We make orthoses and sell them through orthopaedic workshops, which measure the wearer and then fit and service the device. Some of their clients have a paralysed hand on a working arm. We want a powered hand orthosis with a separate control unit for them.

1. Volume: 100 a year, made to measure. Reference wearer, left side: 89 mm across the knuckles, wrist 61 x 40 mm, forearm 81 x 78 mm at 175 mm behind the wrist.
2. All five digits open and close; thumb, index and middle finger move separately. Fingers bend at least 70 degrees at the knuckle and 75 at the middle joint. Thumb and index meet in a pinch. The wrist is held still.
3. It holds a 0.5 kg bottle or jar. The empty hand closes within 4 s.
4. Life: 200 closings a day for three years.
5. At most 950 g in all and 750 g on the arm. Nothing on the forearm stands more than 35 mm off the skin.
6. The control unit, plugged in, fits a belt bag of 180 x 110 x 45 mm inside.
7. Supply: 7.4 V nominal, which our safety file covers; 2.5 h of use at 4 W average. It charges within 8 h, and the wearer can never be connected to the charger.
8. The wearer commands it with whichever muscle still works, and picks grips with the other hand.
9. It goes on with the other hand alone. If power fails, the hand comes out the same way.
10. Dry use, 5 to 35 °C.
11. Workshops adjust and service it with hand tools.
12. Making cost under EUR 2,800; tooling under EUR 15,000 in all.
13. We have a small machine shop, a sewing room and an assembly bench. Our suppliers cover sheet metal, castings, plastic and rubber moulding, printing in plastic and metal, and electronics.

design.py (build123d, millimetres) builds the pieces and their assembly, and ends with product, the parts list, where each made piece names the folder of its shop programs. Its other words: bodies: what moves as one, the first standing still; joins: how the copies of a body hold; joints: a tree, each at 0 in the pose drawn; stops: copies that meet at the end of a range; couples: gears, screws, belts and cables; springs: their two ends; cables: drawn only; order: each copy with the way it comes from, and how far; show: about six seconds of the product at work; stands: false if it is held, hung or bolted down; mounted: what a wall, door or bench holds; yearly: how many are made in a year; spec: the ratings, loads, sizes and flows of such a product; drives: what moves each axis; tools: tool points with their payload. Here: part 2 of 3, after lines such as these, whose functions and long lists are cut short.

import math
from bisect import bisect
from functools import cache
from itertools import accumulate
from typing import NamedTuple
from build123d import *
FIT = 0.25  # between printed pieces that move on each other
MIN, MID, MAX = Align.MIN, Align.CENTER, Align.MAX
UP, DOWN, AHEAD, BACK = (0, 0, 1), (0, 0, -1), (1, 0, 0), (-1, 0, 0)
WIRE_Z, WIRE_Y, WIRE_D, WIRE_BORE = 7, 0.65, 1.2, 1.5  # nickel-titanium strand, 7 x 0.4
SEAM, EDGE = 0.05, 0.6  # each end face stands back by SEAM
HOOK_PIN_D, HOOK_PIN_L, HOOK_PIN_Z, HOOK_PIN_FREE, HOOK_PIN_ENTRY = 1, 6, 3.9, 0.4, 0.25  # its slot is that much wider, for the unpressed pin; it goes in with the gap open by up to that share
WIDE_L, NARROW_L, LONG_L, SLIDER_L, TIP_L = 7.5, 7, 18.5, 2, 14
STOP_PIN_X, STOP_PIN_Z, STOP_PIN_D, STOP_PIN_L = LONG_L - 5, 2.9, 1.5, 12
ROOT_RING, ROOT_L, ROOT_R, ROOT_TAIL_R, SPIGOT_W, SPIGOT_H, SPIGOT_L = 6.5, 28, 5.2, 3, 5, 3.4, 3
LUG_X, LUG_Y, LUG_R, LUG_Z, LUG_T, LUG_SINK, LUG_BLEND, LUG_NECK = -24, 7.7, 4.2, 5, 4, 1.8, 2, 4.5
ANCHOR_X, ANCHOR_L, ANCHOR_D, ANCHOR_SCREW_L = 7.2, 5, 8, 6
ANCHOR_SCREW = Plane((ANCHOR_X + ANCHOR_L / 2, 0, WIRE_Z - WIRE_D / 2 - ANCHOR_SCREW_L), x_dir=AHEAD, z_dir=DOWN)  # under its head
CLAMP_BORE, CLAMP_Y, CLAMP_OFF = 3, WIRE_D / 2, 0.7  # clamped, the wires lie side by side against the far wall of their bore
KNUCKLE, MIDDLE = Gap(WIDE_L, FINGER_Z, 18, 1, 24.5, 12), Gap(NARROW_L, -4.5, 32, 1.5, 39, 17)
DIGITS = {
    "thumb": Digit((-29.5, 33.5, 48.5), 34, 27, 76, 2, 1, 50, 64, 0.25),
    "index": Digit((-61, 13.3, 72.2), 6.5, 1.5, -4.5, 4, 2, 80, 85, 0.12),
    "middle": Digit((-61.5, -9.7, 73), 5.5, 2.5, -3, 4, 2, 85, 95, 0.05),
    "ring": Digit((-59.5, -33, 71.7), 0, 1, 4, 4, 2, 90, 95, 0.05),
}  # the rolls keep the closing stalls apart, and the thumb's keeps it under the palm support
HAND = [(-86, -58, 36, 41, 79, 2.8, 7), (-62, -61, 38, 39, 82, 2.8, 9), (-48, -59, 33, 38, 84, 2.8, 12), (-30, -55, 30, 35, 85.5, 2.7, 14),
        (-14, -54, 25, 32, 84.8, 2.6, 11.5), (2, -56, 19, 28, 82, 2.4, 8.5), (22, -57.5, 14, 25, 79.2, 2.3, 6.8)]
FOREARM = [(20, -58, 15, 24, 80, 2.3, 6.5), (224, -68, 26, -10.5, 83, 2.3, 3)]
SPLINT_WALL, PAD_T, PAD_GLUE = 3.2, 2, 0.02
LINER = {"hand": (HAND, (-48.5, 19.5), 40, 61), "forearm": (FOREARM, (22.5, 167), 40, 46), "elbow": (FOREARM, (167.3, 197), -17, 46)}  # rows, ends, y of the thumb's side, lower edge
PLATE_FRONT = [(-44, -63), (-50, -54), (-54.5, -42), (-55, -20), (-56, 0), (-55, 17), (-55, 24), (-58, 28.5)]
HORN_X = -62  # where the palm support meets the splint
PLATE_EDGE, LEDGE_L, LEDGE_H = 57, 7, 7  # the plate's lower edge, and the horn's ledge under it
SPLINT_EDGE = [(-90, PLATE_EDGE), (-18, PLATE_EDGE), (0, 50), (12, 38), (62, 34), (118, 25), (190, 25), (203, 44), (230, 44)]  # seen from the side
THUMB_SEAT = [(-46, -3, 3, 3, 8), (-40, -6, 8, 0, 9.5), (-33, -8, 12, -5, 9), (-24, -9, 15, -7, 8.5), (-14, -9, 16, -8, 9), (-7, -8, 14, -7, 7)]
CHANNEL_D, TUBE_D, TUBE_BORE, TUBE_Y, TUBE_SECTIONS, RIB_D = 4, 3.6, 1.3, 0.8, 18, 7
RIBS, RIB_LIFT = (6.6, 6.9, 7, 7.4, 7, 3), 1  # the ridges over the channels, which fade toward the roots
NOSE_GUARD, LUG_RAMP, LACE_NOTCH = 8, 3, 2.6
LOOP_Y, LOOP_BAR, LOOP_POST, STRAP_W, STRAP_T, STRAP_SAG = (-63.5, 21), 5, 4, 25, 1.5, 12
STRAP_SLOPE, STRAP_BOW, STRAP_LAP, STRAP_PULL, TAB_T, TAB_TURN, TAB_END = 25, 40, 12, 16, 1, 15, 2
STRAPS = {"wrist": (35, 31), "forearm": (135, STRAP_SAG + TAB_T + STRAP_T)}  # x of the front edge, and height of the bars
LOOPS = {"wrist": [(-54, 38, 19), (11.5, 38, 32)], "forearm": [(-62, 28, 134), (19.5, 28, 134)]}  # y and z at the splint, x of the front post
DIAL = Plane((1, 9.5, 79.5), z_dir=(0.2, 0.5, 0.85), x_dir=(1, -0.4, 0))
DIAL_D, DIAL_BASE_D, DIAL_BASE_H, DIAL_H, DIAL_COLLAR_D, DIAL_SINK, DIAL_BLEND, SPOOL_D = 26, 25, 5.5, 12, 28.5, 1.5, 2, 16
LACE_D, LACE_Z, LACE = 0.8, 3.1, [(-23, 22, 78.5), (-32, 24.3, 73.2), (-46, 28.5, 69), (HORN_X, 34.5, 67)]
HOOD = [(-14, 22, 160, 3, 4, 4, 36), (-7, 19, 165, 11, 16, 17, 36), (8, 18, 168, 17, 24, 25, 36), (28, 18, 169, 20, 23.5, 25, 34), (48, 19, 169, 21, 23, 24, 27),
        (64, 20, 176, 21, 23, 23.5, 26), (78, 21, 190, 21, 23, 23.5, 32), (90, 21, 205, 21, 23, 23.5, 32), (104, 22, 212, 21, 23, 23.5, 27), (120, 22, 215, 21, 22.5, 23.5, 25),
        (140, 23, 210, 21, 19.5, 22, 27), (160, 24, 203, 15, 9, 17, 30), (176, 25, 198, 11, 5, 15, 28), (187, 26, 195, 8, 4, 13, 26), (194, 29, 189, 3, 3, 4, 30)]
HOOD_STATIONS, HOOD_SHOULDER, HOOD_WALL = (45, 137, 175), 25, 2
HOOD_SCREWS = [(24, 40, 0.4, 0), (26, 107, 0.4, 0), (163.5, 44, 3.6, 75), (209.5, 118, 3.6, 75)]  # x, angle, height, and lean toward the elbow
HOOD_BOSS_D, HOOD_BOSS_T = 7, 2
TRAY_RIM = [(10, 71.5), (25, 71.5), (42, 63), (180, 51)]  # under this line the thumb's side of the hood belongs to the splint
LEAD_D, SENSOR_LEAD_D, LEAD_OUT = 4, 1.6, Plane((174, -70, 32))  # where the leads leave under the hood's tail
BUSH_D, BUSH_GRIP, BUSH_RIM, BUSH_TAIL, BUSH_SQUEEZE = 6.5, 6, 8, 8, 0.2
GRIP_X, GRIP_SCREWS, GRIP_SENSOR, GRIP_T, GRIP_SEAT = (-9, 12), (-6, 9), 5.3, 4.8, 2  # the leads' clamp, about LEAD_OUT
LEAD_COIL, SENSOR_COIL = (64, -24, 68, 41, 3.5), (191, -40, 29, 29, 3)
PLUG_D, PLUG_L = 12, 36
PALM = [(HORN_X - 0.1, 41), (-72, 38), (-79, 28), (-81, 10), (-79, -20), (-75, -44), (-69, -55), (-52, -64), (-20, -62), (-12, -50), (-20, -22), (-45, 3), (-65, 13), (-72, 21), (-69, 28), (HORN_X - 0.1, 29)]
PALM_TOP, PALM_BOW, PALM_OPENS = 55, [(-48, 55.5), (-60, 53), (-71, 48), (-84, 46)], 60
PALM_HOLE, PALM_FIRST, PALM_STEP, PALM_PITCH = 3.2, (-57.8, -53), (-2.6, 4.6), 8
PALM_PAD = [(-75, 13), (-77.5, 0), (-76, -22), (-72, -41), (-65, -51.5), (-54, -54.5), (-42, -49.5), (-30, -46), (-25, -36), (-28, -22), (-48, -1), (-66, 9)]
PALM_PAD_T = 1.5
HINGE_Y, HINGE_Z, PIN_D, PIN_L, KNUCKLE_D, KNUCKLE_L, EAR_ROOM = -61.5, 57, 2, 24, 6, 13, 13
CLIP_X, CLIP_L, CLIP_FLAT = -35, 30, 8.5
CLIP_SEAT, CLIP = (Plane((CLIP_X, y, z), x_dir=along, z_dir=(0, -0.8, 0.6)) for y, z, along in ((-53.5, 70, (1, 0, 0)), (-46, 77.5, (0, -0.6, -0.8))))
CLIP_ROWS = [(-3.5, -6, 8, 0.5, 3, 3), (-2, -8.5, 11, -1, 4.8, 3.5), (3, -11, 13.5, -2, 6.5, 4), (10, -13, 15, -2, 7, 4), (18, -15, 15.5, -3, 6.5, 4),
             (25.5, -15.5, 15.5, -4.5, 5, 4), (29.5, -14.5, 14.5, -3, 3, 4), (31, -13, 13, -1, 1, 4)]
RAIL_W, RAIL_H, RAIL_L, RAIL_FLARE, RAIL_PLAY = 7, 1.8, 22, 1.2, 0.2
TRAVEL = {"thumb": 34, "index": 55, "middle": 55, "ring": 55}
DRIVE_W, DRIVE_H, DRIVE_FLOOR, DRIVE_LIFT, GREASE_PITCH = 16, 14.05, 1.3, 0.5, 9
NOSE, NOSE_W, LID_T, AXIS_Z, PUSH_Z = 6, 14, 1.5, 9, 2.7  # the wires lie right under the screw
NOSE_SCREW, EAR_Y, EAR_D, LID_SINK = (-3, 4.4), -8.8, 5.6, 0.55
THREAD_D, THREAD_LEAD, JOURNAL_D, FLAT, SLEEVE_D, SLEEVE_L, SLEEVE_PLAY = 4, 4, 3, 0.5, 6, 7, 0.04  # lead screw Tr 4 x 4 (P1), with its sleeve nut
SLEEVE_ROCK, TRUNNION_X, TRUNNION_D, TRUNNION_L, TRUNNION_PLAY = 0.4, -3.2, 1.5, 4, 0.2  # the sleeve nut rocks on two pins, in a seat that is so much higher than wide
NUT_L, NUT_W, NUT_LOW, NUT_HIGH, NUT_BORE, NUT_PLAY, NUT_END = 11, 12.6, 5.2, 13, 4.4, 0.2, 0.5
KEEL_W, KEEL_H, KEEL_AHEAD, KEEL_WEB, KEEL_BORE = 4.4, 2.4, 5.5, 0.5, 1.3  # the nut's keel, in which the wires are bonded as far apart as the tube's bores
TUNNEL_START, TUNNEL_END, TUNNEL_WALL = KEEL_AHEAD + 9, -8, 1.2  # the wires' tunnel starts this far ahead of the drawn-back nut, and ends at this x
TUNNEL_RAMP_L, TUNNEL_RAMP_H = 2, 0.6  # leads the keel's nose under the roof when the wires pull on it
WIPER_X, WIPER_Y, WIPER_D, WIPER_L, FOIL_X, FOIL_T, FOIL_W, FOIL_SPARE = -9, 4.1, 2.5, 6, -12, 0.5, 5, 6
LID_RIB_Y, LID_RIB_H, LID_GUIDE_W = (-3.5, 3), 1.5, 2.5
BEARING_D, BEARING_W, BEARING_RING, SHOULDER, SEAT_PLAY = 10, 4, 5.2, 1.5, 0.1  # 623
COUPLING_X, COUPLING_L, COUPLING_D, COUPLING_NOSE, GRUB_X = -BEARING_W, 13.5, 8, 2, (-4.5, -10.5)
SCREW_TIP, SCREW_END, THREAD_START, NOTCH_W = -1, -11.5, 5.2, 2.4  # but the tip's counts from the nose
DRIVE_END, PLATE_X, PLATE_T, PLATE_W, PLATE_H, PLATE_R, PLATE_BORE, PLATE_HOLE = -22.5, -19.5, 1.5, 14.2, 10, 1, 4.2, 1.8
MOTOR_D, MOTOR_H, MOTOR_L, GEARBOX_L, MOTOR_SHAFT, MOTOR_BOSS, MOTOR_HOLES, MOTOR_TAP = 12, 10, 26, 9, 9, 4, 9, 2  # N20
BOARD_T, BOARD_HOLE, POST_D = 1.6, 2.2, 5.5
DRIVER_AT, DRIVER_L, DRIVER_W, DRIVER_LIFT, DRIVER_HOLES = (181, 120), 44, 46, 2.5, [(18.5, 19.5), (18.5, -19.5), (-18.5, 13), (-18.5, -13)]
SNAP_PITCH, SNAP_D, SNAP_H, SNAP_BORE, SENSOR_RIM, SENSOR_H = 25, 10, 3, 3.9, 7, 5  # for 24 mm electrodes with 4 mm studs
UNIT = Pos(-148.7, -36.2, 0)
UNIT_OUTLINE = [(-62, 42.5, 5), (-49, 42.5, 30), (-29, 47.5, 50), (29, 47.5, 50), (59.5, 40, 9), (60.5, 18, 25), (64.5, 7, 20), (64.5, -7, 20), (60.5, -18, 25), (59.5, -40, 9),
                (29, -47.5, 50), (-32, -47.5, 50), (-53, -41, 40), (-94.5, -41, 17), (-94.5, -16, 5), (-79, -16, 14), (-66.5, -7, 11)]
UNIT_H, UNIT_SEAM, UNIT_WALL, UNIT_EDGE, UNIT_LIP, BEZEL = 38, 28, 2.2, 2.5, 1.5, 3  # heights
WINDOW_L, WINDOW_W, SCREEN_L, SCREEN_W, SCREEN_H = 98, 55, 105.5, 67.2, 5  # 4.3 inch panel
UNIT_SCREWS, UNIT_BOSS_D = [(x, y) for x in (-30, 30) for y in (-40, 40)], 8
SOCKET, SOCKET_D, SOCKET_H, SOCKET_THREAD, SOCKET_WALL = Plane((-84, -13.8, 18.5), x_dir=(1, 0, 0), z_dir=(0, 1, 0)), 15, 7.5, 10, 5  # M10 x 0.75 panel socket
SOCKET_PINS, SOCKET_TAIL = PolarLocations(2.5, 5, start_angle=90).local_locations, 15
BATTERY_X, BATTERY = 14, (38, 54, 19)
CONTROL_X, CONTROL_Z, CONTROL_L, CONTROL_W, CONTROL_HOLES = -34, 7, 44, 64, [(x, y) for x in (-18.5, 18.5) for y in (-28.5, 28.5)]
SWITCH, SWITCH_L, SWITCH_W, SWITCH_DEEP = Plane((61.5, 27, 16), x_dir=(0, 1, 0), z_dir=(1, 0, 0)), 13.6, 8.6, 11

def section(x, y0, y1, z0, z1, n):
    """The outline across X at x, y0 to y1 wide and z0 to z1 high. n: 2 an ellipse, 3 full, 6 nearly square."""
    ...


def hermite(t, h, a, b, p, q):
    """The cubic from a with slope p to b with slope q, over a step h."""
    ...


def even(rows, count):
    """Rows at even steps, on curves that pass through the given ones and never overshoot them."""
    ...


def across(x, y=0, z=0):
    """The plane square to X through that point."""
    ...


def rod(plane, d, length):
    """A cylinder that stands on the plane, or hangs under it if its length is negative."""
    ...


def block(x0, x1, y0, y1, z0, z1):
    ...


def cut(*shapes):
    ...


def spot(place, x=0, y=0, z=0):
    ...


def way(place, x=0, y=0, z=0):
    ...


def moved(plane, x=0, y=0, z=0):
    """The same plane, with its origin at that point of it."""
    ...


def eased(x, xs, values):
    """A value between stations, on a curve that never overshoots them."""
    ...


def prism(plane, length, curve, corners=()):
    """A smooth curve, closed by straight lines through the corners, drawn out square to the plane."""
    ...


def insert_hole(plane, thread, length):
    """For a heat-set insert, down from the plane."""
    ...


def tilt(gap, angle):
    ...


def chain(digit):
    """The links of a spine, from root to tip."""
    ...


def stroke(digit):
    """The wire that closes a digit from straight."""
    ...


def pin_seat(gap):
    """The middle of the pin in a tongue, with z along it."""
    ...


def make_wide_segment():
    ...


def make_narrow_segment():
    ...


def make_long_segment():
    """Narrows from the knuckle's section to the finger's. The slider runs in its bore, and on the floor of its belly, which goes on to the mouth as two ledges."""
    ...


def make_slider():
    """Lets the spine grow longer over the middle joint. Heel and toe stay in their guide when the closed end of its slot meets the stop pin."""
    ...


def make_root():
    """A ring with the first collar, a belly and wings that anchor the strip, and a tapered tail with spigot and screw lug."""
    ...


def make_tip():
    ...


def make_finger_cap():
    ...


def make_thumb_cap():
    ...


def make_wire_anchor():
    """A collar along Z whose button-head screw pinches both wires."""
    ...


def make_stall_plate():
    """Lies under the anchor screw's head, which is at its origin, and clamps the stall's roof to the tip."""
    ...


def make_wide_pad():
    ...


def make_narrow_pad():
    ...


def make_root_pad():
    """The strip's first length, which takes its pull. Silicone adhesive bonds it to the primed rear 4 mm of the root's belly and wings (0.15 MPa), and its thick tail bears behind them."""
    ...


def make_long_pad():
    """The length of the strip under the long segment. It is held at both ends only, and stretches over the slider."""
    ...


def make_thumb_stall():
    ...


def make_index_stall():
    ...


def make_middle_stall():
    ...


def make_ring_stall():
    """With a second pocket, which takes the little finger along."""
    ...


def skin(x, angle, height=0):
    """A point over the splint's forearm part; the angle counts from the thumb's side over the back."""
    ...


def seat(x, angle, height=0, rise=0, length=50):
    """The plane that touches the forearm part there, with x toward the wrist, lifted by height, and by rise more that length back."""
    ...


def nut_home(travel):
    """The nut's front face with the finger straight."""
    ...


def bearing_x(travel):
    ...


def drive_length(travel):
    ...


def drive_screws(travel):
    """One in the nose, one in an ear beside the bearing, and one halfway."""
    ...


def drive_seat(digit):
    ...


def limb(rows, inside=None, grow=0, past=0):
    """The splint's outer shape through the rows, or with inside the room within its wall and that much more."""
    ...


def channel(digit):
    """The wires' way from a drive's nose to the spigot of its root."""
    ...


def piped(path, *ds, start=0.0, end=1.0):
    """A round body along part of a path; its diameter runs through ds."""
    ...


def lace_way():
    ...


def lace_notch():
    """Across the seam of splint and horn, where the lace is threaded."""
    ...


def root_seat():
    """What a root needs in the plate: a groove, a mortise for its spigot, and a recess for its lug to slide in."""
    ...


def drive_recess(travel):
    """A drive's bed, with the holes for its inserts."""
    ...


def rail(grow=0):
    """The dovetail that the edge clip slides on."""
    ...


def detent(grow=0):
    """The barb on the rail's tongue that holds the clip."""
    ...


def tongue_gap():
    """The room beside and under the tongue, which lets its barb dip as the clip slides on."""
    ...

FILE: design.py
def strap_loop(strap, side):
    (start, z), bar, (*root, front) = STRAPS[strap], LOOP_Y[side], LOOPS[strap][side]
    back = start + STRAP_W + 1
    with BuildPart() as loop:
        for x in (front - LOOP_POST, back):
            with BuildSketch(across(x)):
                with BuildLine():
                    post = Line((bar, z), tuple(root))
                SlotArc(post, LOOP_BAR + 1)
            extrude(amount=LOOP_POST)
        fillet(loop.edges().filter_by(Axis.X, reverse=True), 1.2)
        add(rod(across(front - 1, bar, z), LOOP_BAR, back - front + 2))
    return loop.part


def dial_collar():
    with BuildPart() as boss:
        add(rod(DIAL.offset(DIAL_SINK), DIAL_COLLAR_D, -14))
        fillet(boss.edges().filter_by(GeomType.CIRCLE), 1)
    return boss.part


def screw_seat(x, angle, height, lean):
    """Where the hood lies on one of the splint's posts."""
    return Plane(seat(x, angle, height).location * Rot(0, -lean, 0))


def grip_seats():
    """Where the leads' clamp lies on its block."""
    return [Plane(spot(LEAD_OUT.location, x, 0, BUSH_GRIP / 2), x_dir=AHEAD, z_dir=(0, -1, 0)) for x in GRIP_SCREWS]


def grip_jaw(deep):
    """One half of the leads' clamp, which pinches the lead's bush and the sensor's lead."""
    with BuildPart() as jaw:
        add(block(*GRIP_X, 0, deep, 0, BUSH_GRIP))
        fillet(jaw.edges().filter_by(Axis.Y), 1)
        cut(rod(Plane.XY, BUSH_D - BUSH_SQUEEZE, BUSH_GRIP), rod(Plane((GRIP_SENSOR, 0, 0)), SENSOR_LEAD_D - BUSH_SQUEEZE, BUSH_GRIP))
    return LEAD_OUT.location * jaw.part


def driver_seat():
    return seat(*DRIVER_AT, DRIVER_LIFT)


@cache
def hand_plate():
    """The part of the splint on the back of the hand."""
    with BuildPart() as plate:
        add(limb(HAND))
        add(dial_collar())
        fillet([e for e in plate.edges(Select.LAST).filter_by(GeomType.BSPLINE) if e.is_closed], DIAL_BLEND)
        add(chain("thumb")[0].place * Solid.make_loft([section(*row, 2.4) for row in even(THUMB_SEAT, 12)]))
        with BuildSketch(CLIP_SEAT):
            RectangleRounded(RAIL_L + 2, RAIL_W + 3, 2)
        extrude(amount=-4)
        cut(limb(HAND, 0))
        cut(prism(Plane.XY, 100, [*PLATE_FRONT, (HORN_X, 29)], [(HORN_X, 45), (-95, 45), (-95, -63)]))
        with BuildSketch(CLIP_SEAT):
            Rectangle(2 * CLIP_L, 2 * CLIP_FLAT)
        extrude(amount=8, mode=Mode.SUBTRACT)
        add(rail())
        cut(CLIP_SEAT.location * tongue_gap())
        add(detent())
    return plate.part


@cache
def forearm_shell():
    """The part of the splint under the hood."""
    rim = [tuple(skin(row[2] - 1, row[0], -0.5))[:2] for row in HOOD if 0 < row[0] < 180]
    with BuildPart() as shell:
        add(limb(FOREARM))
        for digit in DIGITS:  # saddles under the drives
            with BuildSketch(drive_seat(digit)):
                Rectangle(drive_length(TRAVEL[digit]), DRIVE_W - 4, align=(MAX, MID))
                with Locations(*drive_screws(TRAVEL[digit])[1:]):
                    Circle(EAR_D / 2 + 0.5)
            extrude(amount=-6)
            with BuildSketch(drive_seat(digit).offset(-4)):
                Rectangle(NOSE_GUARD, RIB_D, align=(MIN, MID))
            extrude(amount=4 + PUSH_Z + RIB_D / 2)
        add([rod(moved(driver_seat(), x, y), POST_D + 0.5, -12) for x, y in DRIVER_HOLES])
        add([rod(screw_seat(*place), POST_D + 0.5, -5.5 if place[3] else -3) for place in HOOD_SCREWS])
        add([screw_seat(*place).location * block(-5, 0, -2.4, 2.4, -5.4, -0.1) for place in HOOD_SCREWS if place[3]])
        add(grip_jaw(7.5))
        cut(limb(FOREARM, 0, past=1))
        cut(prism(Plane.XY.offset(-10), 120, [(rim[0][0] - 2, 30), *rim, (rim[-1][0] - 8, -72)], [(240, -72), (240, 30)]))
    return shell.part


@cache
def make_splint():
    with BuildPart() as splint:
        add([hand_plate(), forearm_shell()])
        with BuildSketch(Plane.XZ.offset(90)):
            Polygon(*SPLINT_EDGE, (230, -20), (-90, -20), align=None)
            fillet([v for v in vertices() if 0 < v.Y and -50 < v.X < 200], 12)
        extrude(amount=160, dir=(0, 1, 0), mode=Mode.SUBTRACT)
        add([tray(), *[strap_loop(strap, side) - limb(FOREARM, -0.1, past=1) for strap in STRAPS for side in (0, 1)]])
        add(piped(channel("thumb"), RIB_D - 0.6, start=0.1, end=0.99))  # to keep the wires' bend wide, this rib shows behind the dial
        add(Pos(0, -3, -1.5) * piped(channel("thumb"), 3, RIB_D + 2, RIB_D + 3, RIB_D, start=0.66, end=0.95))
        add(chain("thumb")[0].place * rod(across(-ROOT_RING - ROOT_L - 0.1, 0, WIRE_Z), RIB_D, -SPIGOT_L - 2))  # the rib runs on as the roof of the thumb's mortise
        for digit in ("index", "middle", "ring"):
            add(Pos(0, 0, RIB_LIFT) * piped(channel(digit), *RIBS, start=0.06, end=0.84))
        cut(*[chain(digit)[0].place * root_seat() for digit in DIGITS], *[drive_seat(digit).location * drive_recess(TRAVEL[digit]) for digit in DIGITS])
        cut(*[piped(channel(digit), CHANNEL_D) for digit in DIGITS])
        cut(rod(DIAL, DIAL_BASE_D + 0.2, 10), piped(lace_way(), 2), lace_notch(), *[insert_hole(moved(driver_seat(), x, y), 2, 3.5) for x, y in DRIVER_HOLES])
        cut(*[insert_hole(plane, 2, 3.5) for plane in (*[screw_seat(*place) for place in HOOD_SCREWS], *grip_seats())])
    return splint.part


def meridian(angle, wall):
    """The hood's section in the plane through the forearm's axis, or with wall the room under it."""
    flank = wall * (max(angle - 170, 0) - max(15 - angle, 0)) / 20  # keeps the wall's thickness where it turns in under the arm
    front, rear, *heights, tail = (eased(angle + flank, [row[0] for row in HOOD], [row[k] for row in HOOD]) for k in range(1, 7))
    front, rear, nose, tail = front + 1.1 * wall, rear - 1.5 * wall, HOOD_SHOULDER - wall, tail - 1.5 * wall
    xs = [front + nose * u for u in (0, 0.03, 0.12, 0.3, 0.6)] + [front + nose + (rear - tail - front - nose) * k / 9 for k in range(10)] + [rear - tail * u for u in (0.7, 0.45, 0.25, 0.1, 0)]
    roll = lambda u, power: (1 - (1 - min(u, 1)) ** 2) ** power
    rise = lambda x: eased(x, HOOD_STATIONS, heights) * roll((x - front) / nose, 0.5) * roll((rear - x) / tail, 0.75)
    line = [(front - 0.2, -3), *((x, rise(x)) for x in xs), (rear + 0.8, -3)]
    points = [skin(x, angle, h - wall) for x, h in line]
    steps = [0, *accumulate([3, 3, 4, 5, 8, 10, *[12] * 9, 9, 8, 7, 6, 5, 3])]
    feet = [skin(p.X, angle, -8 - wall) for p in (points[-1], points[0])]
    return Wire([Edge.make_spline(points, parameters=steps), *Wire.make_polygon([points[-1], *feet, points[0]], close=False).edges()])


@cache
def hood_body(wall=0):
    first, last = HOOD[0][0] + 1.5 * wall, HOOD[-1][0] - 1.5 * wall
    return Solid.make_loft([meridian(first + (last - first) * (k / 28 - math.sin(k * math.pi / 14) / 12), wall) for k in range(29)])


@cache
def hood_shell():
    with BuildPart() as room:
        add(hood_body(HOOD_WALL))
        cut(*[rod(screw_seat(*place), HOOD_BOSS_D, 30) for place in HOOD_SCREWS])
    return hood_body() - room.part


def below_rim(gap=0):
    with BuildPart() as side:
        with BuildSketch(Plane.XZ.offset(-5)):
            Polygon((TRAY_RIM[0][0], 0), (TRAY_RIM[-1][0], 0), *[(x, z + gap) for x, z in TRAY_RIM[::-1]], align=None)
        extrude(amount=-50)
    return side.part


def tray():
    """Closes the hood's room under the thumb's drive."""
    with BuildPart() as side:
        add(hood_shell())
        add(below_rim(), mode=Mode.INTERSECT)
        cut(limb(FOREARM, grow=-1.5, past=6))
    return side.part


@cache
def make_hood():
    with BuildPart() as hood:
        add(hood_shell())
        cut(limb(FOREARM, grow=0.3, past=6), below_rim(0.2))
        flanks = [skin(x, angle, 0.6) + Vector(0, 0, 3) for x, angle in ((10, 0), (220, 0), (220, 180), (10, 180))]
        extrude(Face(Wire.make_polygon(flanks)), 30, dir=(0, 0, -1), mode=Mode.SUBTRACT)
        for digit in DIGITS:
            a, b = (min(channel(digit).positions([k / 50 for k in range(51)]), key=lambda p: abs(p.X - x)) for x in (28, 19))
            cut(rod(Plane(a - (b - a) / 2, z_dir=b - a), RIB_D + (0.8 if digit == "thumb" else 2.4), 20))
        for place in HOOD_SCREWS:
            plane = screw_seat(*place)
            cut(rod(plane, POST_D + 1.1, -3), rod(plane, 2.4, 5), rod(plane.offset(HOOD_BOSS_T), 4.1, 30))
        cut(LEAD_OUT.location * block(GRIP_X[0] - 0.4, GRIP_X[1] + 0.4, -GRIP_T - 0.4, 10, -10, BUSH_GRIP + 2.5))  # drops over the leads' clamp
    return hood.part


@cache
def make_lead_clamp():
    with BuildPart() as clamp:
        add(grip_jaw(-GRIP_T))
        for plane in grip_seats():
            cut(rod(plane, 2.4, GRIP_T), rod(plane.offset(GRIP_SEAT), 4.1, GRIP_T))
    return clamp.part


def liner(length):
    """One length of the padding between splint and skin."""
    rows, ends, side, low = LINER[length]
    with BuildPart() as pad:
        add(limb(rows, PAD_GLUE))
        cut(limb(rows, PAD_T + PAD_GLUE, past=1))
        add(block(*ends, -80, side, low, 100), mode=Mode.INTERSECT)
    return pad.part


@cache
def make_hand_pad():
    return liner("hand")


@cache
def make_forearm_pad():
    return liner("forearm")


@cache
def make_elbow_pad():
    return liner("elbow")


def palm_holes():
    holes = [(PALM_FIRST[0] + PALM_PITCH * i + PALM_STEP[0] * j, PALM_FIRST[1] + PALM_STEP[1] * j) for j in range(12) for i in range(8)]
    return [rod(Plane((x, y, PALM_TOP - 1)), PALM_HOLE, -30) for x, y in holes if -68 < x < -24 - max(y + 30, 0) * 1.15]


@cache
def make_palm_pad():
    with BuildPart() as pad:
        add(limb(HAND, PAD_GLUE))
        cut(limb(HAND, PAD_GLUE + PALM_PAD_T))
        with BuildSketch():
            with BuildLine():
                Spline(*PALM_PAD, periodic=True)
            make_face()
        extrude(amount=PALM_TOP - 3, dir=UP, mode=Mode.INTERSECT)
        cut(*palm_holes())
    return pad.part


@cache
def make_palm_support():
    """A perforated band under the knuckles, hinged at the little finger's edge; the lace draws its horn's ledge against the splint's edge."""
    ledge = block(HORN_X - 1, HORN_X + LEDGE_L, 29, 41, PLATE_EDGE - LEDGE_H, PLATE_EDGE)
    with BuildPart() as palm:
        add(limb(HAND))
        cut(limb(HAND, 0))
        add(prism(Plane.XY, 100, PALM) + ledge, mode=Mode.INTERSECT)
        cut(block(-90, 0, -70, 27, PALM_TOP, 100), prism(Plane.XZ.offset(10), 60, PALM_BOW, [(-84, 60), (-48, 60)]))
        cut(*[rod(across(CLIP_X + side * KNUCKLE_L / 2, HINGE_Y, HINGE_Z), EAR_ROOM, side * (CLIP_L - KNUCKLE_L + 3) / 2) for side in (1, -1)])  # swings past the clip's ears
        with BuildSketch(across(CLIP_X - KNUCKLE_L / 2)):
            with BuildLine():
                arm = Line((HINGE_Y, HINGE_Z), (HINGE_Y + 8, HINGE_Z - 7))
            SlotArc(arm, KNUCKLE_D - 1.5)
            with Locations((HINGE_Y, HINGE_Z)):
                Circle(KNUCKLE_D / 2)
        extrude(amount=KNUCKLE_L)
        cut(rod(across(CLIP_X - CLIP_L, HINGE_Y, HINGE_Z), PIN_D + 2 * FIT, 2 * CLIP_L))
        cut(*palm_holes(), lace_notch())
        cut(rod(across(HORN_X, *LACE[-1][1:]), 1.6, -20), rod(across(HORN_X - 5, *LACE[-1][1:]), 2.6, -20))  # for the lace and its knot
    return palm.part


@cache
def make_edge_clip():
    """A rounded leaf over the plate's edge, with two ears for the hinge pin."""
    with BuildPart() as plate:
        add(limb(HAND, grow=0.4))
        cut(CLIP_SEAT.location * block(-CLIP_L, CLIP_L, -CLIP_FLAT + 0.3, CLIP_FLAT - 0.3, 0.05, 10))
    with BuildPart() as clip:
        add(CLIP.location * Solid.make_loft([section(*row) for row in even(CLIP_ROWS, 16)]))
        cut(CLIP_SEAT.location * block(-CLIP_L, CLIP_L, -CLIP_FLAT, CLIP_FLAT, -10, 0.1))
        cut(plate.part, rail(RAIL_PLAY))
        cut(block(CLIP_X - KNUCKLE_L / 2 - FIT, CLIP_X + KNUCKLE_L / 2 + FIT, -70, -50, 30, HINGE_Z + KNUCKLE_D / 2 + 4.5))
        cut(rod(across(CLIP_X - CLIP_L, HINGE_Y, HINGE_Z), PIN_D, 2 * CLIP_L))
        cut(detent(RAIL_PLAY))
    return clip.part


def strap_runs():
    """The strap from its middle to its sewn end, and to its free end. Each leg is a straight, and the angle and inner radius of the bend after it."""
    wrap, half, ease_r = LOOP_BAR / 2 + 0.05, (LOOP_Y[1] - LOOP_Y[0]) / 2, 3
    s, c = math.sin(math.radians(STRAP_SLOPE)), math.cos(math.radians(STRAP_SLOPE))
    rise = (STRAP_SAG + wrap * c - (STRAP_BOW + STRAP_T) * (1 - c)) / s
    floor = half - (wrap + STRAP_BOW + STRAP_T) * s - rise * c
    back = lambda gap: (wrap * (1 + c) - (ease_r + STRAP_T) * (1 - c) - gap) / s
    out, outer = [(floor, STRAP_SLOPE, STRAP_BOW), (rise, -180 - STRAP_SLOPE, wrap)], STRAP_BOW + STRAP_T + TAB_T
    down = rise - (wrap + ease_r + STRAP_T) * s - back(TAB_T) * c
    return ([*out, (back(0.05), STRAP_SLOPE, ease_r), (STRAP_LAP, 0, 0)],
            [*out, (back(TAB_T), STRAP_SLOPE, ease_r), (down, -STRAP_SLOPE, outer), (2 * floor, -TAB_TURN, outer), (STRAP_PULL, 0, 0)])


def tab_runs():
    floor = strap_runs()[0][0][0]
    return [[(floor, angle, STRAP_BOW + STRAP_T), (TAB_END, 0, 0)] for angle in (TAB_TURN, STRAP_SLOPE)]

def tape(runs, thickness):
    """Tape along X, laid out from its middle to each side; there its outer face lies on z = 0."""
    with BuildPart() as band:
        for side, run in zip((-1, 1), runs):
            with BuildSketch(Plane.XZ):
                with BuildLine():
                    ends = []
                    for z in (0, thickness):
                        point, heading = Vector(0, z), Vector(side, 0)
                        for length, angle, radius in run:
                            path = Line(point, point + heading * length)
                            if angle:
                                path = JernArc(path @ 1, heading, radius + (thickness - z if angle > 0 else z), side * angle)
                            point, heading = path @ 1, path % 1
                        ends.append(point)
                    Line(*ends)
                    Line((0, 0), (0, thickness))
                make_face()
            extrude(amount=STRAP_W / 2, both=True)
    return band.part


@cache
def make_wrist_strap():
    """Tape with loops on both faces. One end is sewn round its bar; the other is drawn round the second bar, laid back under the arm, and stands off to be pulled."""
    return tape(strap_runs(), STRAP_T)


@cache
def make_hook_tab():
    """Sewn to a strap's free end, it grips anywhere along the strap."""
    return tape(tab_runs(), TAB_T)


@cache
def make_dial_base():
    with BuildPart() as base:
        Cylinder(DIAL_BASE_D / 2, DIAL_BASE_H, align=(MID, MID, MIN))
        add(block(-DIAL_BASE_D / 2 - 2, 0, -2.5, 2.5, DIAL_SINK + 0.2, DIAL_BASE_H - 1))
        cut(rod(Plane.XY.offset(1.5), SPOOL_D + 0.1, DIAL_BASE_H), rod(across(0, 0, LACE_Z), 1.4, -DIAL_BASE_D))
    return base.part


@cache
def make_dial_knob():
    """With three grip scallops round a sunken crown, and the spool under it."""
    with BuildPart() as knob:
        with Locations((0, 0, DIAL_BASE_H + 0.1)):
            Cylinder(DIAL_D / 2, DIAL_H - DIAL_BASE_H - 0.1, align=(MID, MID, MIN))
        fillet(knob.edges().group_by(Axis.Z)[-1], 1.5)
        with BuildSketch(Plane.XY.offset(DIAL_H - 2.5)):
            with PolarLocations(DIAL_D / 2 + 36, 3, start_angle=75):
                Circle(40)
        extrude(amount=3, mode=Mode.SUBTRACT)
        with BuildSketch(Plane.XY.offset(DIAL_H - 0.4)):
            Circle(DIAL_D / 2 - 2.5)
            with PolarLocations(DIAL_D / 2 + 35, 3, start_angle=75):
                Circle(40, mode=Mode.SUBTRACT)
        extrude(amount=1, mode=Mode.SUBTRACT)
        add(rod(Plane.XY.offset(1.55), SPOOL_D, DIAL_BASE_H))
    return knob.part


def wire_line(digit, side, inset=0):
    """Points and directions along a tube, or along the wire on that side of it. It starts in the drive, where the keel's stroke ends, and twists from the keel's bores to the root's."""
    path, keel, root = channel(digit), way(drive_seat(digit).location, 0, 1), way(chain(digit)[0].place, 0, 1)
    start, points = nut_home(TRAVEL[digit]) + KEEL_AHEAD + stroke(digit) - 0.2 + inset, []
    for k in range(TUBE_SECTIONS):
        s = start + (path.length - inset - start) * k / (TUBE_SECTIONS - 1)
        t = max(s, 0) / path.length
        point, heading, beside = path @ t, path % t, keel + (root - keel) * hermite(t, 1, 0, 1, 0, 0)
        points.append((point + heading * min(s, 0) + (beside - heading * beside.dot(heading)).normalized() * side * TUBE_Y, heading))
    return points


def hoop(point, heading, d):
    plane = Plane(point, z_dir=heading, x_dir=heading.cross(Vector(UP)))
    return Wire([Edge.make_circle(d / 2, plane, angle, angle + 120) for angle in (0, 120, 240)])


@cache
def wire_tube(digit):
    """The two-bore liner, as it lies in its channel. It is cut to its digit, so that its end stops the nut; while its glue sets, the wires hold it in line with nut and root."""
    with BuildPart() as tube:
        add(Solid.make_loft([hoop(*point, TUBE_D) for point in wire_line(digit, 0, 0.25)]))
        cut(*[Solid.make_loft([hoop(*point, TUBE_BORE) for point in wire_line(digit, side)]) for side in (1, -1)])
    return tube.part


# ---------------------------------------------------------------- drives and electronics on the arm
def trough(x0, x1, d):
    """A seat round the lead screw's axis that is open upward."""
    return [rod(across(x0, 0, AXIS_Z), d, x1 - x0), block(x0, x1, -d / 2, d / 2, AXIS_Z, DRIVE_H + 1)]


def drive_plan(z, travel, end):
    """Housing and lid from above: tapered toward the nose, with ears along one side."""
    with BuildSketch(Plane.XY.offset(z)) as plan:
        half = [(0, NOSE_W / 2), (-3 * NOSE, DRIVE_W / 2), (bearing_x(travel) + end, DRIVE_W / 2)]
        Polygon(*half, *[(x, -y) for x, y in half[::-1]], align=None)
        with Locations(*drive_screws(travel)[1:]):
            Circle(EAR_D / 2)
            Rectangle(EAR_D, EAR_D / 2, align=(MID, MIN))
        with Locations(*drive_screws(travel)):
            Circle(1.2, mode=Mode.SUBTRACT)
    return plan.sketch.face()


def foil_end(travel):
    return FOIL_X - travel - FOIL_SPARE


def drive_housing(travel):
    """The nut's keel runs on the floor of a tunnel whose slit is narrower than a wire, so that the pushed wires cannot buckle."""
    inner, home, rear = NUT_W / 2 + NUT_PLAY, nut_home(travel), Pos(bearing_x(travel), 0, 0)
    back, side, roof, slit = bearing_x(travel) + SHOULDER, KEEL_W / 2 + NUT_PLAY, PUSH_Z + KEEL_H / 2 + NUT_PLAY, KEEL_WEB / 2 + NUT_PLAY
    with BuildPart() as housing:
        extrude(drive_plan(0, travel, DRIVE_END), DRIVE_H)
        cut(block(-NOSE, back, -inner, inner, DRIVE_FLOOR, DRIVE_H), rear * block(COUPLING_X - SHOULDER, PLATE_X, -inner, inner, DRIVE_FLOOR, DRIVE_H))
        for s in (1, -1):
            add([block(-NOSE, back, s * side, s * (side + TUNNEL_WALL), DRIVE_FLOOR, NUT_LOW - FIT), block(TUNNEL_END, home + TUNNEL_START, s * slit, s * side, roof, NUT_LOW - FIT)])
        cut(block(0, -NOSE, -side, side, DRIVE_FLOOR, roof))
        with BuildSketch(Plane.XY.offset(roof)):  # lead-in to the slit
            with Locations((home + TUNNEL_START, 0)):
                Rectangle(2 * slit + EDGE, 2 * slit + EDGE, rotation=45)
        extrude(amount=NUT_LOW, mode=Mode.SUBTRACT)
        with BuildSketch(Plane.XZ):  # lead-in under the roof
            with Locations((home + TUNNEL_START, roof)):
                Polygon((0, 0), (TUNNEL_RAMP_L, 0), (0, TUNNEL_RAMP_H), align=None)
        extrude(amount=side, both=True, mode=Mode.SUBTRACT)
        cut(*trough(-NOSE, SCREW_TIP + FIT, JOURNAL_D + FIT), *[rear * room for room in trough(COUPLING_X - SHOULDER, SHOULDER, BEARING_D - 2.4)])
        cut(*[rear * room for room in trough(COUPLING_X - SEAT_PLAY, SEAT_PLAY, BEARING_D + 0.04)])
        cut(rear * block(DRIVE_END, PLATE_X, -MOTOR_D / 2 - 0.2, MOTOR_D / 2 + 0.2, AXIS_Z - MOTOR_H / 2 - 0.2, DRIVE_H))
        cut(rear * block(PLATE_X + 0.1, PLATE_X - PLATE_T - 0.1, -PLATE_W / 2 - 0.1, PLATE_W / 2 + 0.1, AXIS_Z - PLATE_H / 2 - 0.05, DRIVE_H))
        cut(rod(across(0, 0, PUSH_Z), TUBE_D + NUT_PLAY, TUNNEL_END + EDGE), rod(Plane((home + WIPER_X, WIPER_Y, 0)), WIPER_D, NUT_LOW))  # the wiper is set through the floor
        cut(block(foil_end(travel), foil_end(travel) + 3, 0, DRIVE_W, DRIVE_H - 1.2, DRIVE_H))  # for the potentiometer's lead
        with BuildSketch(across(bearing_x(travel) + COUPLING_X - SEAT_PLAY, 0, DRIVE_H)):  # lead-in to the bearing's seat
            Polygon((-BEARING_D / 2, -0.8), (BEARING_D / 2, -0.8), (BEARING_D / 2 + 0.6, 0), (-BEARING_D / 2 - 0.6, 0), align=None)
        extrude(amount=BEARING_W + 2 * SEAT_PLAY, mode=Mode.SUBTRACT)
        with BuildSketch(Plane((home + GREASE_PITCH, -inner, AXIS_Z), x_dir=AHEAD, z_dir=(0, -1, 0))):  # windows through which the screw is greased
            with GridLocations(GREASE_PITCH, 1, 2, 1):
                SlotOverall(6, 2.5)
        extrude(amount=2, mode=Mode.SUBTRACT)
    return housing.part


def drive_lid(travel):
    """With saddles that close the seats of the bearing and of the screw's tip, a rib that keeps the potentiometer flat, and beside the ears a guide that holds the nut's rear down."""
    rear = Pos(bearing_x(travel), 0, 0)
    with BuildPart() as lid:
        extrude(drive_plan(DRIVE_H, travel, PLATE_X - PLATE_T + 0.1), LID_T)
        add(block(-NOSE, bearing_x(travel) + COUPLING_X, *LID_RIB_Y, DRIVE_H + LID_T, DRIVE_H + LID_T + LID_RIB_H))
        add(block(-NOSE - FIT, bearing_x(travel) + SHOULDER + FIT, -NUT_W / 2, LID_GUIDE_W - NUT_W / 2, NUT_HIGH + NUT_PLAY, DRIVE_H))
        add(block(-NOSE, SCREW_TIP, -JOURNAL_D / 2 + 0.1, JOURNAL_D / 2 - 0.1, AXIS_Z + (JOURNAL_D + FIT) / 2, DRIVE_H))
        for x in (SEAT_PLAY, COUPLING_X - SHOULDER + SEAT_PLAY):
            add(rear * block(x, x + SHOULDER - 2 * SEAT_PLAY, -3.6, 3.6, AXIS_Z + 1.5, DRIVE_H))
        cut(rear * rod(across(SHOULDER, 0, AXIS_Z), BEARING_D - 2.4, -BEARING_W - 2 * SHOULDER))
        cut(*[rod(Plane((x, y, DRIVE_H + LID_T - LID_SINK)), 4.2, 1) for x, y in drive_screws(travel)])
    return lid.part


@cache
def make_drive_housing():
    return drive_housing(TRAVEL["ring"])


@cache
def make_thumb_housing():
    return drive_housing(TRAVEL["thumb"])


@cache
def make_drive_lid():
    return drive_lid(TRAVEL["ring"])


@cache
def make_thumb_lid():
    return drive_lid(TRAVEL["thumb"])


@cache
def make_lead_screw(travel):
    """Along Z, with its tip at z = 0 and its shank toward -z. Its maker cuts it to length and machines the ends."""
    r, big, start, shoulder = JOURNAL_D / 2, THREAD_D / 2, -THREAD_START, bearing_x(travel) - SCREW_TIP
    end, notch = shoulder + SCREW_END, shoulder + COUPLING_X + GRUB_X[0]
    with BuildPart() as screw:
        with BuildSketch(Plane.XZ):
            Polygon((0, 0), (0, end), (r - 0.3, end), (r, end + 0.3), (r, shoulder), (big, shoulder), (big, start - 0.5), (r, start), (r, -0.3), (r - 0.3, 0), align=None)
        revolve(axis=Axis.Z)
        cut(block(r - FLAT, big, -big, big, notch - NOTCH_W / 2, notch + NOTCH_W / 2))  # the coupling's set screw stands in it, and takes torque and pull
    return screw.part


@cache
def make_coupling():
    """Along -z; its nose bears on the bearing's inner ring."""
    with BuildPart() as coupling:
        Cylinder(BEARING_RING / 2, COUPLING_NOSE, align=(MID, MID, MAX))
        with Locations((0, 0, -COUPLING_NOSE)):
            Cylinder(COUPLING_D / 2, COUPLING_L - COUPLING_NOSE, align=(MID, MID, MAX))
        chamfer(coupling.edges().filter_by(GeomType.CIRCLE).filter_by(lambda e: e.radius > BEARING_RING / 2 + 0.1), 0.3)
        Hole(JOURNAL_D / 2)
        cut(*[rod(across(0, 0, z), 2, COUPLING_D) for z in GRUB_X])
    return coupling.part


@cache
def make_sleeve_nut():
    """Along Z, about its middle, where the screw's maker drills it across for the trunnions."""
    with BuildPart() as sleeve:
        Cylinder((SLEEVE_D - SLEEVE_PLAY) / 2, SLEEVE_L)
        Hole((THREAD_D + SLEEVE_PLAY) / 2)
        Cylinder((TRUNNION_D + TRUNNION_PLAY) / 2, SLEEVE_D, rotation=(90, 0, 0), mode=Mode.SUBTRACT)
    return sleeve.part


@cache
def make_drive_nut():
    """Carries the lead screw's sleeve nut on trunnions, the wiper and, in a keel on a thin web, the two wires. The keel reaches ahead, to make its guide long."""
    with BuildPart() as nut:
        add([block(0, -NUT_L, -NUT_W / 2, NUT_W / 2, NUT_LOW, NUT_HIGH), block(0, -NUT_L, -KEEL_WEB / 2, KEEL_WEB / 2, PUSH_Z, NUT_LOW)])
        with BuildSketch(across(KEEL_AHEAD, 0, PUSH_Z)):
            Rectangle(KEEL_W, KEEL_H)
        extrude(amount=-KEEL_AHEAD - NUT_L)
        with BuildSketch(across(0, 0, AXIS_Z)):
            SlotOverall(SLEEVE_D + SLEEVE_ROCK, SLEEVE_D, rotation=90)
        extrude(amount=-SLEEVE_L, mode=Mode.SUBTRACT)
        cut(rod(across(0, 0, AXIS_Z), NUT_BORE, -NUT_L), rod(Plane((TRUNNION_X, -NUT_W / 2, AXIS_Z), z_dir=(0, 1, 0)), TRUNNION_D, NUT_W))
        cut(*[rod(across(KEEL_AHEAD, side * TUBE_Y, PUSH_Z), KEEL_BORE, -KEEL_AHEAD - NUT_L) for side in (1, -1)])
        cut(rod(Plane((WIPER_X, WIPER_Y, NUT_LOW)), WIPER_D, NUT_HIGH))
    return nut.part


@cache
def make_motor_plate():
    with BuildPart() as plate:
        with BuildSketch():
            RectangleRounded(PLATE_W, PLATE_H, PLATE_R)
            Circle(PLATE_BORE / 2, mode=Mode.SUBTRACT)
            with GridLocations(MOTOR_HOLES, 1, 2, 1):
                Circle(PLATE_HOLE / 2, mode=Mode.SUBTRACT)
        extrude(amount=PLATE_T)
    return plate.part


@cache
def make_motor():
    """Size N20: spur gearhead and motor, with the mounting face on z = 0."""
    with BuildPart() as motor:
        with BuildSketch():
            RectangleRounded(MOTOR_D, MOTOR_H, 0.5)
        extrude(amount=-GEARBOX_L)
        with BuildSketch(Plane.XY.offset(-GEARBOX_L)):
            Circle(MOTOR_D / 2 - 0.05)
            Rectangle(MOTOR_D, MOTOR_H, mode=Mode.INTERSECT)
        extrude(amount=GEARBOX_L - MOTOR_L)
        add(rod(Plane.XY, MOTOR_BOSS, 1))
        cut(rod(Plane.XY.offset(1), JOURNAL_D + 0.04, -6), *[rod(Plane((side * MOTOR_HOLES / 2, 0, 0)), 1.6, -MOTOR_TAP) for side in (1, -1)])
    return motor.part


@cache
def make_motor_shaft():
    with BuildPart() as shaft:
        add(rod(Plane.XY.offset(MOTOR_SHAFT), JOURNAL_D, -MOTOR_SHAFT - 4.97))
        cut(block(JOURNAL_D / 2 - FLAT, 2, -2, 2, 2.5, MOTOR_SHAFT))
    return shaft.part


@cache
def make_ring(bore, outside, width):
    with BuildPart() as ring:
        Cylinder(outside / 2, width, align=(MID, MID, MIN))
        Hole(bore / 2)
    return ring.part


@cache
def make_foil(travel):
    with BuildPart() as foil:
        Box(travel + FOIL_SPARE, FOIL_W, FOIL_T, align=(MAX, MID, MAX))
    return foil.part


@cache
def make_wiper():
    """A threaded plunger, set so that the foil holds its round-nosed pin half of its 1 mm stroke in; the nose is then at z = 0."""
    with BuildPart() as wiper:
        add(rod(Plane.XY.offset(-0.5), WIPER_D, -WIPER_L))
        with Locations((0, 0, -0.7)):
            Sphere(0.7)
        cut(hexagon(Plane.XY.offset(-0.5 - WIPER_L), 1.3, 1))
    return wiper.part


def driver_outline():
    half = [(DRIVER_L / 2, DRIVER_W / 2), (-DRIVER_L / 6, DRIVER_W / 2), (-DRIVER_L / 2, DRIVER_W / 2 - 7)]
    return [*half, *[(x, -y) for x, y in half[::-1]]]


def control_outline():
    return [(a * CONTROL_L / 2, b * CONTROL_W / 2) for a, b in ((1, 1), (-1, 1), (-1, -1), (1, -1))]


def circuit_board(outline, holes):
    with BuildPart() as board:
        with BuildSketch():
            Polygon(*outline, align=None)
            with Locations(*holes):
                Circle(BOARD_HOLE / 2, mode=Mode.SUBTRACT)
        extrude(amount=BOARD_T)
    return board.part


@cache
def make_driver_board():
    return circuit_board(driver_outline(), DRIVER_HOLES)


@cache
def make_controller_board():
    return circuit_board(control_outline(), CONTROL_HOLES)


@cache
def make_muscle_sensor():
    """Lies on its back. Three adhesive electrodes snap into it, and hold it on whichever muscle the wearer can still work."""
    snaps = PolarLocations(SNAP_PITCH / math.sqrt(3), 3)
    with BuildPart() as sensor:
        with BuildSketch():
            Polygon(*[snap.position for snap in snaps.local_locations], align=None)
            offset(amount=SENSOR_RIM)
        extrude(amount=SENSOR_H)
        fillet(sensor.edges().group_by(Axis.Z)[0], 1.5)
        with BuildSketch(Plane.XY.offset(SENSOR_H)):
            with Locations(*snaps.local_locations):
                Circle(SNAP_D / 2)
                Circle(SNAP_BORE / 2, mode=Mode.SUBTRACT)
        extrude(amount=SNAP_H)
    return sensor.part


@cache
def make_lead_plug():
    """Along Z, from the end of its bend relief to the spigot that snaps into the socket."""
    with BuildPart() as plug:
        with BuildSketch(Plane.XZ):
            r, spigot, neck = PLUG_D / 2, SOCKET_D / 2 - 2.1, PLUG_L - SOCKET_H + 2
            Polygon((0, 0), (LEAD_D / 2 + 0.8, 0), (r - 1.5, 10), (r, 12), (r, neck), (spigot, neck), (spigot, PLUG_L - 0.5), (spigot - 0.5, PLUG_L), (0, PLUG_L), align=None)
        revolve(axis=Axis.Z)
        cut(*[place * rod(Plane.XY.offset(PLUG_L), 1.1, -4) for place in SOCKET_PINS])
    return plug.part


@cache
def make_lead_bush():
    """A rubber strain relief; the clamp lies between z = 0 and its inner rim."""
    with BuildPart() as bush:
        with BuildSketch(Plane.XZ):
            bore, neck, rim = LEAD_D / 2, BUSH_D / 2, BUSH_RIM / 2
            Polygon((bore, -BUSH_TAIL), (bore + 0.8, -BUSH_TAIL), (rim, -1.5), (rim, 0), (neck, 0), (neck, BUSH_GRIP), (rim, BUSH_GRIP), (neck - 0.3, BUSH_GRIP + 2), (bore, BUSH_GRIP + 2), align=None)
        revolve(axis=Axis.Z)
    return bush.part


# ---------------------------------------------------------------- standard parts
def hexagon(plane, across_flats, depth):
    with BuildPart() as key:
        with BuildSketch(plane):
            RegularPolygon(across_flats / 2, 6, major_radius=False)
        extrude(amount=depth)
    return key.part


@cache
def make_cap_screw(d, length):
    """ISO 4762."""
    head, key = {1.6: (3, 1.5), 2: (3.8, 1.5), 2.5: (4.5, 2)}[d]
    with BuildPart() as screw:
        Cylinder(head / 2, d, align=(MID, MID, MIN))
        Cylinder(d / 2, length, align=(MID, MID, MAX))
        chamfer([screw.edges().group_by(Axis.Z)[k][0] for k in (0, -1)], d / 10)
        cut(hexagon(Plane.XY.offset(d), key, -0.55 * d))
    return screw.part


@cache
def make_button_screw(d, length):
    """ISO 7380."""
    head, high, key = {2.5: (4.7, 1.4, 1.5)}[d]
    with BuildPart() as screw:
        with BuildSketch(Plane.XZ):
            with BuildLine():
                Polyline((key * 0.65, high), (0, high), (0, -length), (d * 0.38, -length), (d / 2, d * 0.12 - length), (d / 2, 0), (head / 2, 0), (head / 2, 0.2))
                RadiusArc((head / 2, 0.2), (key * 0.65, high), -head / 2)
            make_face()
        revolve(axis=Axis.Z)
        cut(hexagon(Plane.XY.offset(high), key, -1))
    return screw.part


@cache
def make_set_screw(d, length):
    """ISO 4026."""
    with BuildPart() as screw:
        Cylinder(d / 2, length, align=(MID, MID, MAX))
        chamfer(screw.edges().group_by(Axis.Z)[0], d * 0.12)
        cut(hexagon(Plane.XY, {2: 0.9, 2.5: 1.3}[d], -1.2))
    return screw.part


@cache
def make_insert(d, length):
    with BuildPart() as insert:
        Cylinder(d / 2 + 0.5, length, align=(MID, MID, MAX))
        Hole(d / 2)
    return insert.part


@cache
def make_spring_pin(d, length):
    """ISO 8752, as it sits in its holes."""
    with BuildPart() as pin:
        Cylinder(d / 2, length, align=(MID, MID, MIN))
        chamfer(pin.edges().filter_by(GeomType.CIRCLE), d / 10)
        Hole(0.3 * d)
        cut(block(0, d, -0.1, 0.1, 0, length))
    return pin.part


# ---------------------------------------------------------------- control unit
@cache
def unit_outline(inset=0):
    with BuildSketch() as outline:
        Polygon(*[(x, y) for x, y, _ in UNIT_OUTLINE[::-1]], align=None)
        for x, y, radius in UNIT_OUTLINE:
            fillet(outline.vertices().sort_by_distance((x, y, 0))[0], radius)
        if inset:
            offset(amount=-inset)
    return outline.sketch.face()


def panel(plane, length, width, deep):
    """A flat pad in a curved wall; it lies behind the plane."""
    return plane.location * block(-length / 2, length / 2, -width / 2, width / 2, -deep, 0)


@cache
def make_lower_shell():
    with BuildPart() as shell:
        extrude(unit_outline(), UNIT_SEAM)
        fillet(shell.edges().group_by(Axis.Z)[0], UNIT_EDGE)
        extrude(Pos(0, 0, UNIT_WALL) * unit_outline(UNIT_WALL), UNIT_H, mode=Mode.SUBTRACT)
        add(rod(SOCKET, SOCKET_D + 2, -SOCKET_WALL))
        cut(rod(SOCKET, SOCKET_D + 0.6, 12), rod(SOCKET, SOCKET_THREAD + 0.3, -10), panel(SOCKET.offset(-SOCKET_WALL), 16.4, 20, 6))
        for x, y in UNIT_SCREWS:
            add(rod(Plane((x, y, 1)), UNIT_BOSS_D, UNIT_SEAM - 3))
            cut(rod(Plane((x, y, 0)), 2.9, UNIT_SEAM), rod(Plane((x, y, 0)), 5, UNIT_SEAM - 6))
        for x, y in CONTROL_HOLES:
            add(rod(Plane((CONTROL_X + x, y, 1)), POST_D + 0.5, CONTROL_Z - 1))
            cut(insert_hole(Plane((CONTROL_X + x, y, CONTROL_Z)), 2, 3.5))
        with BuildSketch(Plane((BATTERY_X, 0, 1))):  # battery bay
            Rectangle(BATTERY[0] + 3.6, BATTERY[1] + 3.6)
            Rectangle(BATTERY[0] + 0.6, BATTERY[1] + 0.6, mode=Mode.SUBTRACT)
        extrude(amount=6)
        add(panel(SWITCH, SWITCH_L + 4, SWITCH_W + 4, 3.5))
        cut(panel(SWITCH.offset(1), SWITCH_L + 0.2, SWITCH_W + 0.2, 8), panel(SWITCH.offset(-2), SWITCH_L + 2, SWITCH_W + 0.2, 8))
    return shell.part


@cache
def make_upper_shell():
    under = UNIT_H - BEZEL
    with BuildPart() as shell:
        extrude(Pos(0, 0, UNIT_SEAM) * unit_outline(), UNIT_H - UNIT_SEAM)
        fillet(shell.edges().group_by(Axis.Z)[-1], UNIT_EDGE)
        extrude(Pos(0, 0, UNIT_SEAM - UNIT_LIP) * unit_outline(UNIT_WALL + 0.2), UNIT_LIP)
        extrude(unit_outline(UNIT_WALL + 1.4), under, mode=Mode.SUBTRACT)
        cut(rod(SOCKET.offset(-1), 19.5, -12))
        with BuildSketch(Plane.XY.offset(under)):  # frame round the screen
            Rectangle(SCREEN_L + 3, SCREEN_W + 3)
            Rectangle(SCREEN_L + 0.4, SCREEN_W + 0.4, mode=Mode.SUBTRACT)
        extrude(amount=-2.5)
        for x, y in UNIT_SCREWS:
            add(rod(Plane((x, y, UNIT_SEAM - 2)), UNIT_BOSS_D, under - UNIT_SEAM + 2))
            cut(insert_hole(Plane((x, y, UNIT_SEAM - 2), z_dir=(0, 0, -1)), 2.5, 5))
        with BuildSketch(Plane.XY.offset(under)):
            RectangleRounded(WINDOW_L, WINDOW_W, 1.5)
        extrude(amount=BEZEL, mode=Mode.SUBTRACT)
        chamfer(shell.faces().sort_by(Axis.Z)[-1].inner_wires()[0].edges(), 1.2)
    return shell.part


@cache
def make_screen():
    with BuildPart() as screen:
        Box(SCREEN_L, SCREEN_W, SCREEN_H, align=(MID, MID, MAX))
    return screen.part


@cache
def make_charging_socket():
    """A round snap-lock socket, with its flange on z = 0. It takes the arm's lead or the charger's, so the wearer is never on the charger."""
    with BuildPart() as socket_:
        Cylinder(SOCKET_D / 2, SOCKET_H, align=(MID, MID, MIN))
        chamfer(socket_.edges().group_by(Axis.Z)[-1], 0.5)
        cut(rod(Plane.XY.offset(2), SOCKET_D - 4, SOCKET_H))
        with PolarLocations(SOCKET_D / 2, 4, start_angle=20):
            Box(1.6, 2, 2 * SOCKET_H, mode=Mode.SUBTRACT)
        add([rod(Plane.XY, SOCKET_THREAD, -12), *[place * rod(Plane.XY.offset(-SOCKET_TAIL), 1, SOCKET_TAIL + 5) for place in SOCKET_PINS]])
    return socket_.part


@cache
def make_socket_nut():
    """The thin panel nut that comes with the socket."""
    with BuildPart() as nut:
        add(hexagon(Plane.XY.rotated((0, 0, 30)), 16, 5))
        Hole(SOCKET_THREAD / 2)
    return nut.part


@cache
def make_battery():
    with BuildPart() as battery:
        Box(*BATTERY, align=(MID, MID, MIN))
        fillet(battery.edges().filter_by(Axis.Y), 7)
    return battery.part


@cache
def make_main_switch():
    """A small snap-in rocker switch, with the panel's face on z = 0."""
    with BuildPart() as switch:
        add([panel(Plane.XY, SWITCH_L, SWITCH_W, SWITCH_DEEP), panel(Plane.XY.offset(1.2), SWITCH_L + 1.6, SWITCH_W + 1.6, 1.2)])
        with BuildSketch(Plane.XZ):
            Polygon((-5.5, 1.2), (5.5, 1.2), (5.5, 1.7), (0, 2.1), (-5.5, 3.6), align=None)
        extrude(amount=3.2, both=True)
        with BuildSketch(Plane.XZ):
            for side in (1, -1):
                Polygon(*[(side * (SWITCH_L / 2 + x), z) for x, z in ((0, -2.05), (0.6, -2.05), (0, -6))][::-side], align=None)
        extrude(amount=2, both=True)
        add([block(x - 0.25, x + 0.25, -1.4, 1.4, -SWITCH_DEEP - 4, -SWITCH_DEEP) for x in (-2.5, 2.5)])
    return switch.part


# ---------------------------------------------------------------- places
ALONG = Rot(0, 90, 0)  # turns a round piece's z along x; its x then points down
UPSIDE = Rot(0, 90, 0) * Rot(0, 0, 180)  # the same, with its x pointing up
SIDEWAYS = Rot(0, 90, 0) * Rot(0, 0, 90)  # the same, with its x pointing across
DRIVES = [drive_seat(digit).location for digit in DIGITS]
NUTS = [drive * Pos(nut_home(TRAVEL[digit]) + DIGITS[digit].closed * stroke(digit), 0, 0) for digit, drive in zip(DIGITS, DRIVES)]
BEARINGS = [drive * Pos(bearing_x(TRAVEL[digit]), 0, AXIS_Z) for digit, drive in zip(DIGITS, DRIVES)]
MOTORS = [bearing * Pos(PLATE_X - PLATE_T, 0, 0) for bearing in BEARINGS]
DRIVE_HOLES = [drive * Pos(x, y, 0) for digit, drive in zip(DIGITS, DRIVES) for x, y in drive_screws(TRAVEL[digit])]
FOIL = Pos(FOIL_X, WIPER_Y - 0.2, DRIVE_H)
DRIVER = driver_seat().location
CONTROL = UNIT * Pos(CONTROL_X, 0, CONTROL_Z)
DRIVER_POSTS = [DRIVER * Pos(x, y, 0) for x, y in DRIVER_HOLES]
CONTROL_POSTS = [CONTROL * Pos(x, y, 0) for x, y in CONTROL_HOLES]
HOOD_SEATS = [screw_seat(*place).location for place in HOOD_SCREWS]
UNIT_BOSSES = [UNIT * Pos(x, y, UNIT_SEAM - 2) * Rot(180, 0, 0) for x, y in UNIT_SCREWS]
STRAP = {strap: Pos(x + STRAP_W / 2, sum(LOOP_Y) / 2, z - STRAP_SAG) * Rot(0, 0, 90) for strap, (x, z) in STRAPS.items()}
GRIP_SEATS = [plane.location for plane in grip_seats()]
SPLINT_HOLES = DRIVE_HOLES + DRIVER_POSTS + HOOD_SEATS + GRIP_SEATS
PLUG = Pos(*LEAD_COIL[:2], PLUG_D / 2) * Rot(0, -90, 0)
SENSOR = Pos(*SENSOR_COIL[:2], 0)


def links(kind):
    return [link.place for digit in DIGITS for link in chain(digit) if link.kind == kind]


def pad_kind(k, link):
    """The length of the strip that lies under the gap behind a spine's k-th link."""
    return "Root pad" if k == 1 else {KNUCKLE: "Wide pad", MIDDLE: "Narrow pad", None: "Long pad"}[link.gap]


def pads(kind):
    """Where these lie: halfway between the links behind and before their gap."""
    return [link.place * tilt(link.gap, -link.bend * DIGITS[digit].closed / 2) for digit in DIGITS for k, link in enumerate(chain(digit)) if k and pad_kind(k, link) == kind]


LUGS = [root * Pos(LUG_X, LUG_Y, LUG_Z) for root in links("Root")]
TIPS = links("Tip")
HOOK_PINS = [link.place * pin_seat(link.gap).offset(-HOOK_PIN_L / 2).location for digit in DIGITS for link in chain(digit) if link.gap]

if __name__ == "__main__":
    assembly = Compound(children=[
        Pos() * make_splint(),  # Splint-1
        Pos() * make_hood(),  # Hood-1
        Pos() * make_forearm_pad(),  # Forearm pad-1
        Pos() * make_hand_pad(),  # Hand pad-1
        Pos() * make_elbow_pad(),  # Elbow pad-1
        Pos() * make_palm_support(),  # Palm support-1
        Pos() * make_palm_pad(),  # Palm pad-1
        Pos() * make_edge_clip(),  # Edge clip-1
        Pos(CLIP_X - PIN_L / 2, HINGE_Y, HINGE_Z) * ALONG * make_spring_pin(PIN_D, PIN_L),  # Hinge pin-1
        STRAP["wrist"] * make_wrist_strap(),  # Wrist strap-1
        STRAP["forearm"] * make_wrist_strap(),  # Forearm strap-1
        *[place * Pos(0, 0, -TAB_T) * make_hook_tab() for place in STRAP.values()],  # Hook tab
        DIAL.location * make_dial_base(),  # Dial base-1
        DIAL.location * make_dial_knob(),  # Dial knob-1
        *[place * make_root() for place in links("Root")],  # Root
        *[place * make_wide_segment() for place in links("Wide segment")],  # Wide segment
        *[place * make_long_segment() for place in links("Long segment")],  # Long segment
        *[place * make_slider() for place in links("Slider")],  # Slider
        *[place * Pos(STOP_PIN_X, -STOP_PIN_L / 2, STOP_PIN_Z) * Rot(-90, 0, 0) * make_spring_pin(STOP_PIN_D, STOP_PIN_L) for place in links("Long segment")],  # Stop pin
        *[place * make_narrow_segment() for place in links("Narrow segment")],  # Narrow segment
        *[tip * make_tip() for tip in TIPS],  # Tip
        *[place * make_spring_pin(HOOK_PIN_D, HOOK_PIN_L) for place in HOOK_PINS],  # Hook pin
        TIPS[0] * Pos(TIP_L - 2 * SEAM, 0, 0) * make_thumb_cap(),  # Thumb cap-1
        *[tip * Pos(TIP_L - 2 * SEAM, 0, 0) * make_finger_cap() for tip in TIPS[1:]],  # Finger cap
        *[tip * Pos(ANCHOR_X, 0, WIRE_Z - CLAMP_OFF) * ALONG * make_wire_anchor() for tip in TIPS],  # Wire anchor

        *[tip * ANCHOR_SCREW.location * make_button_screw(2.5, ANCHOR_SCREW_L) for tip in TIPS],  # Anchor screw
        *[tip * Pos(ANCHOR_SCREW.origin) * make_stall_plate() for tip in TIPS],  # Stall plate
        *[place * make_root_pad() for place in pads("Root pad")],  # Root pad
        *[place * make_wide_pad() for place in pads("Wide pad")],  # Wide pad
        *[place * make_long_pad() for place in links("Long segment")],  # Long pad
        *[place * make_narrow_pad() for place in pads("Narrow pad")],  # Narrow pad
        TIPS[0] * make_thumb_stall(),  # Thumb stall-1
        TIPS[1] * make_index_stall(),  # Index stall-1
        TIPS[2] * make_middle_stall(),  # Middle stall-1
        TIPS[3] * make_ring_stall(),  # Ring stall-1
        *[lug * Pos(0, 0, LUG_T - LUG_SINK) * make_cap_screw(2.5, 6) for lug in LUGS],  # Root screw
        *[place * make_insert(2.5, 4) for place in LUGS + UNIT_BOSSES],  # Large insert
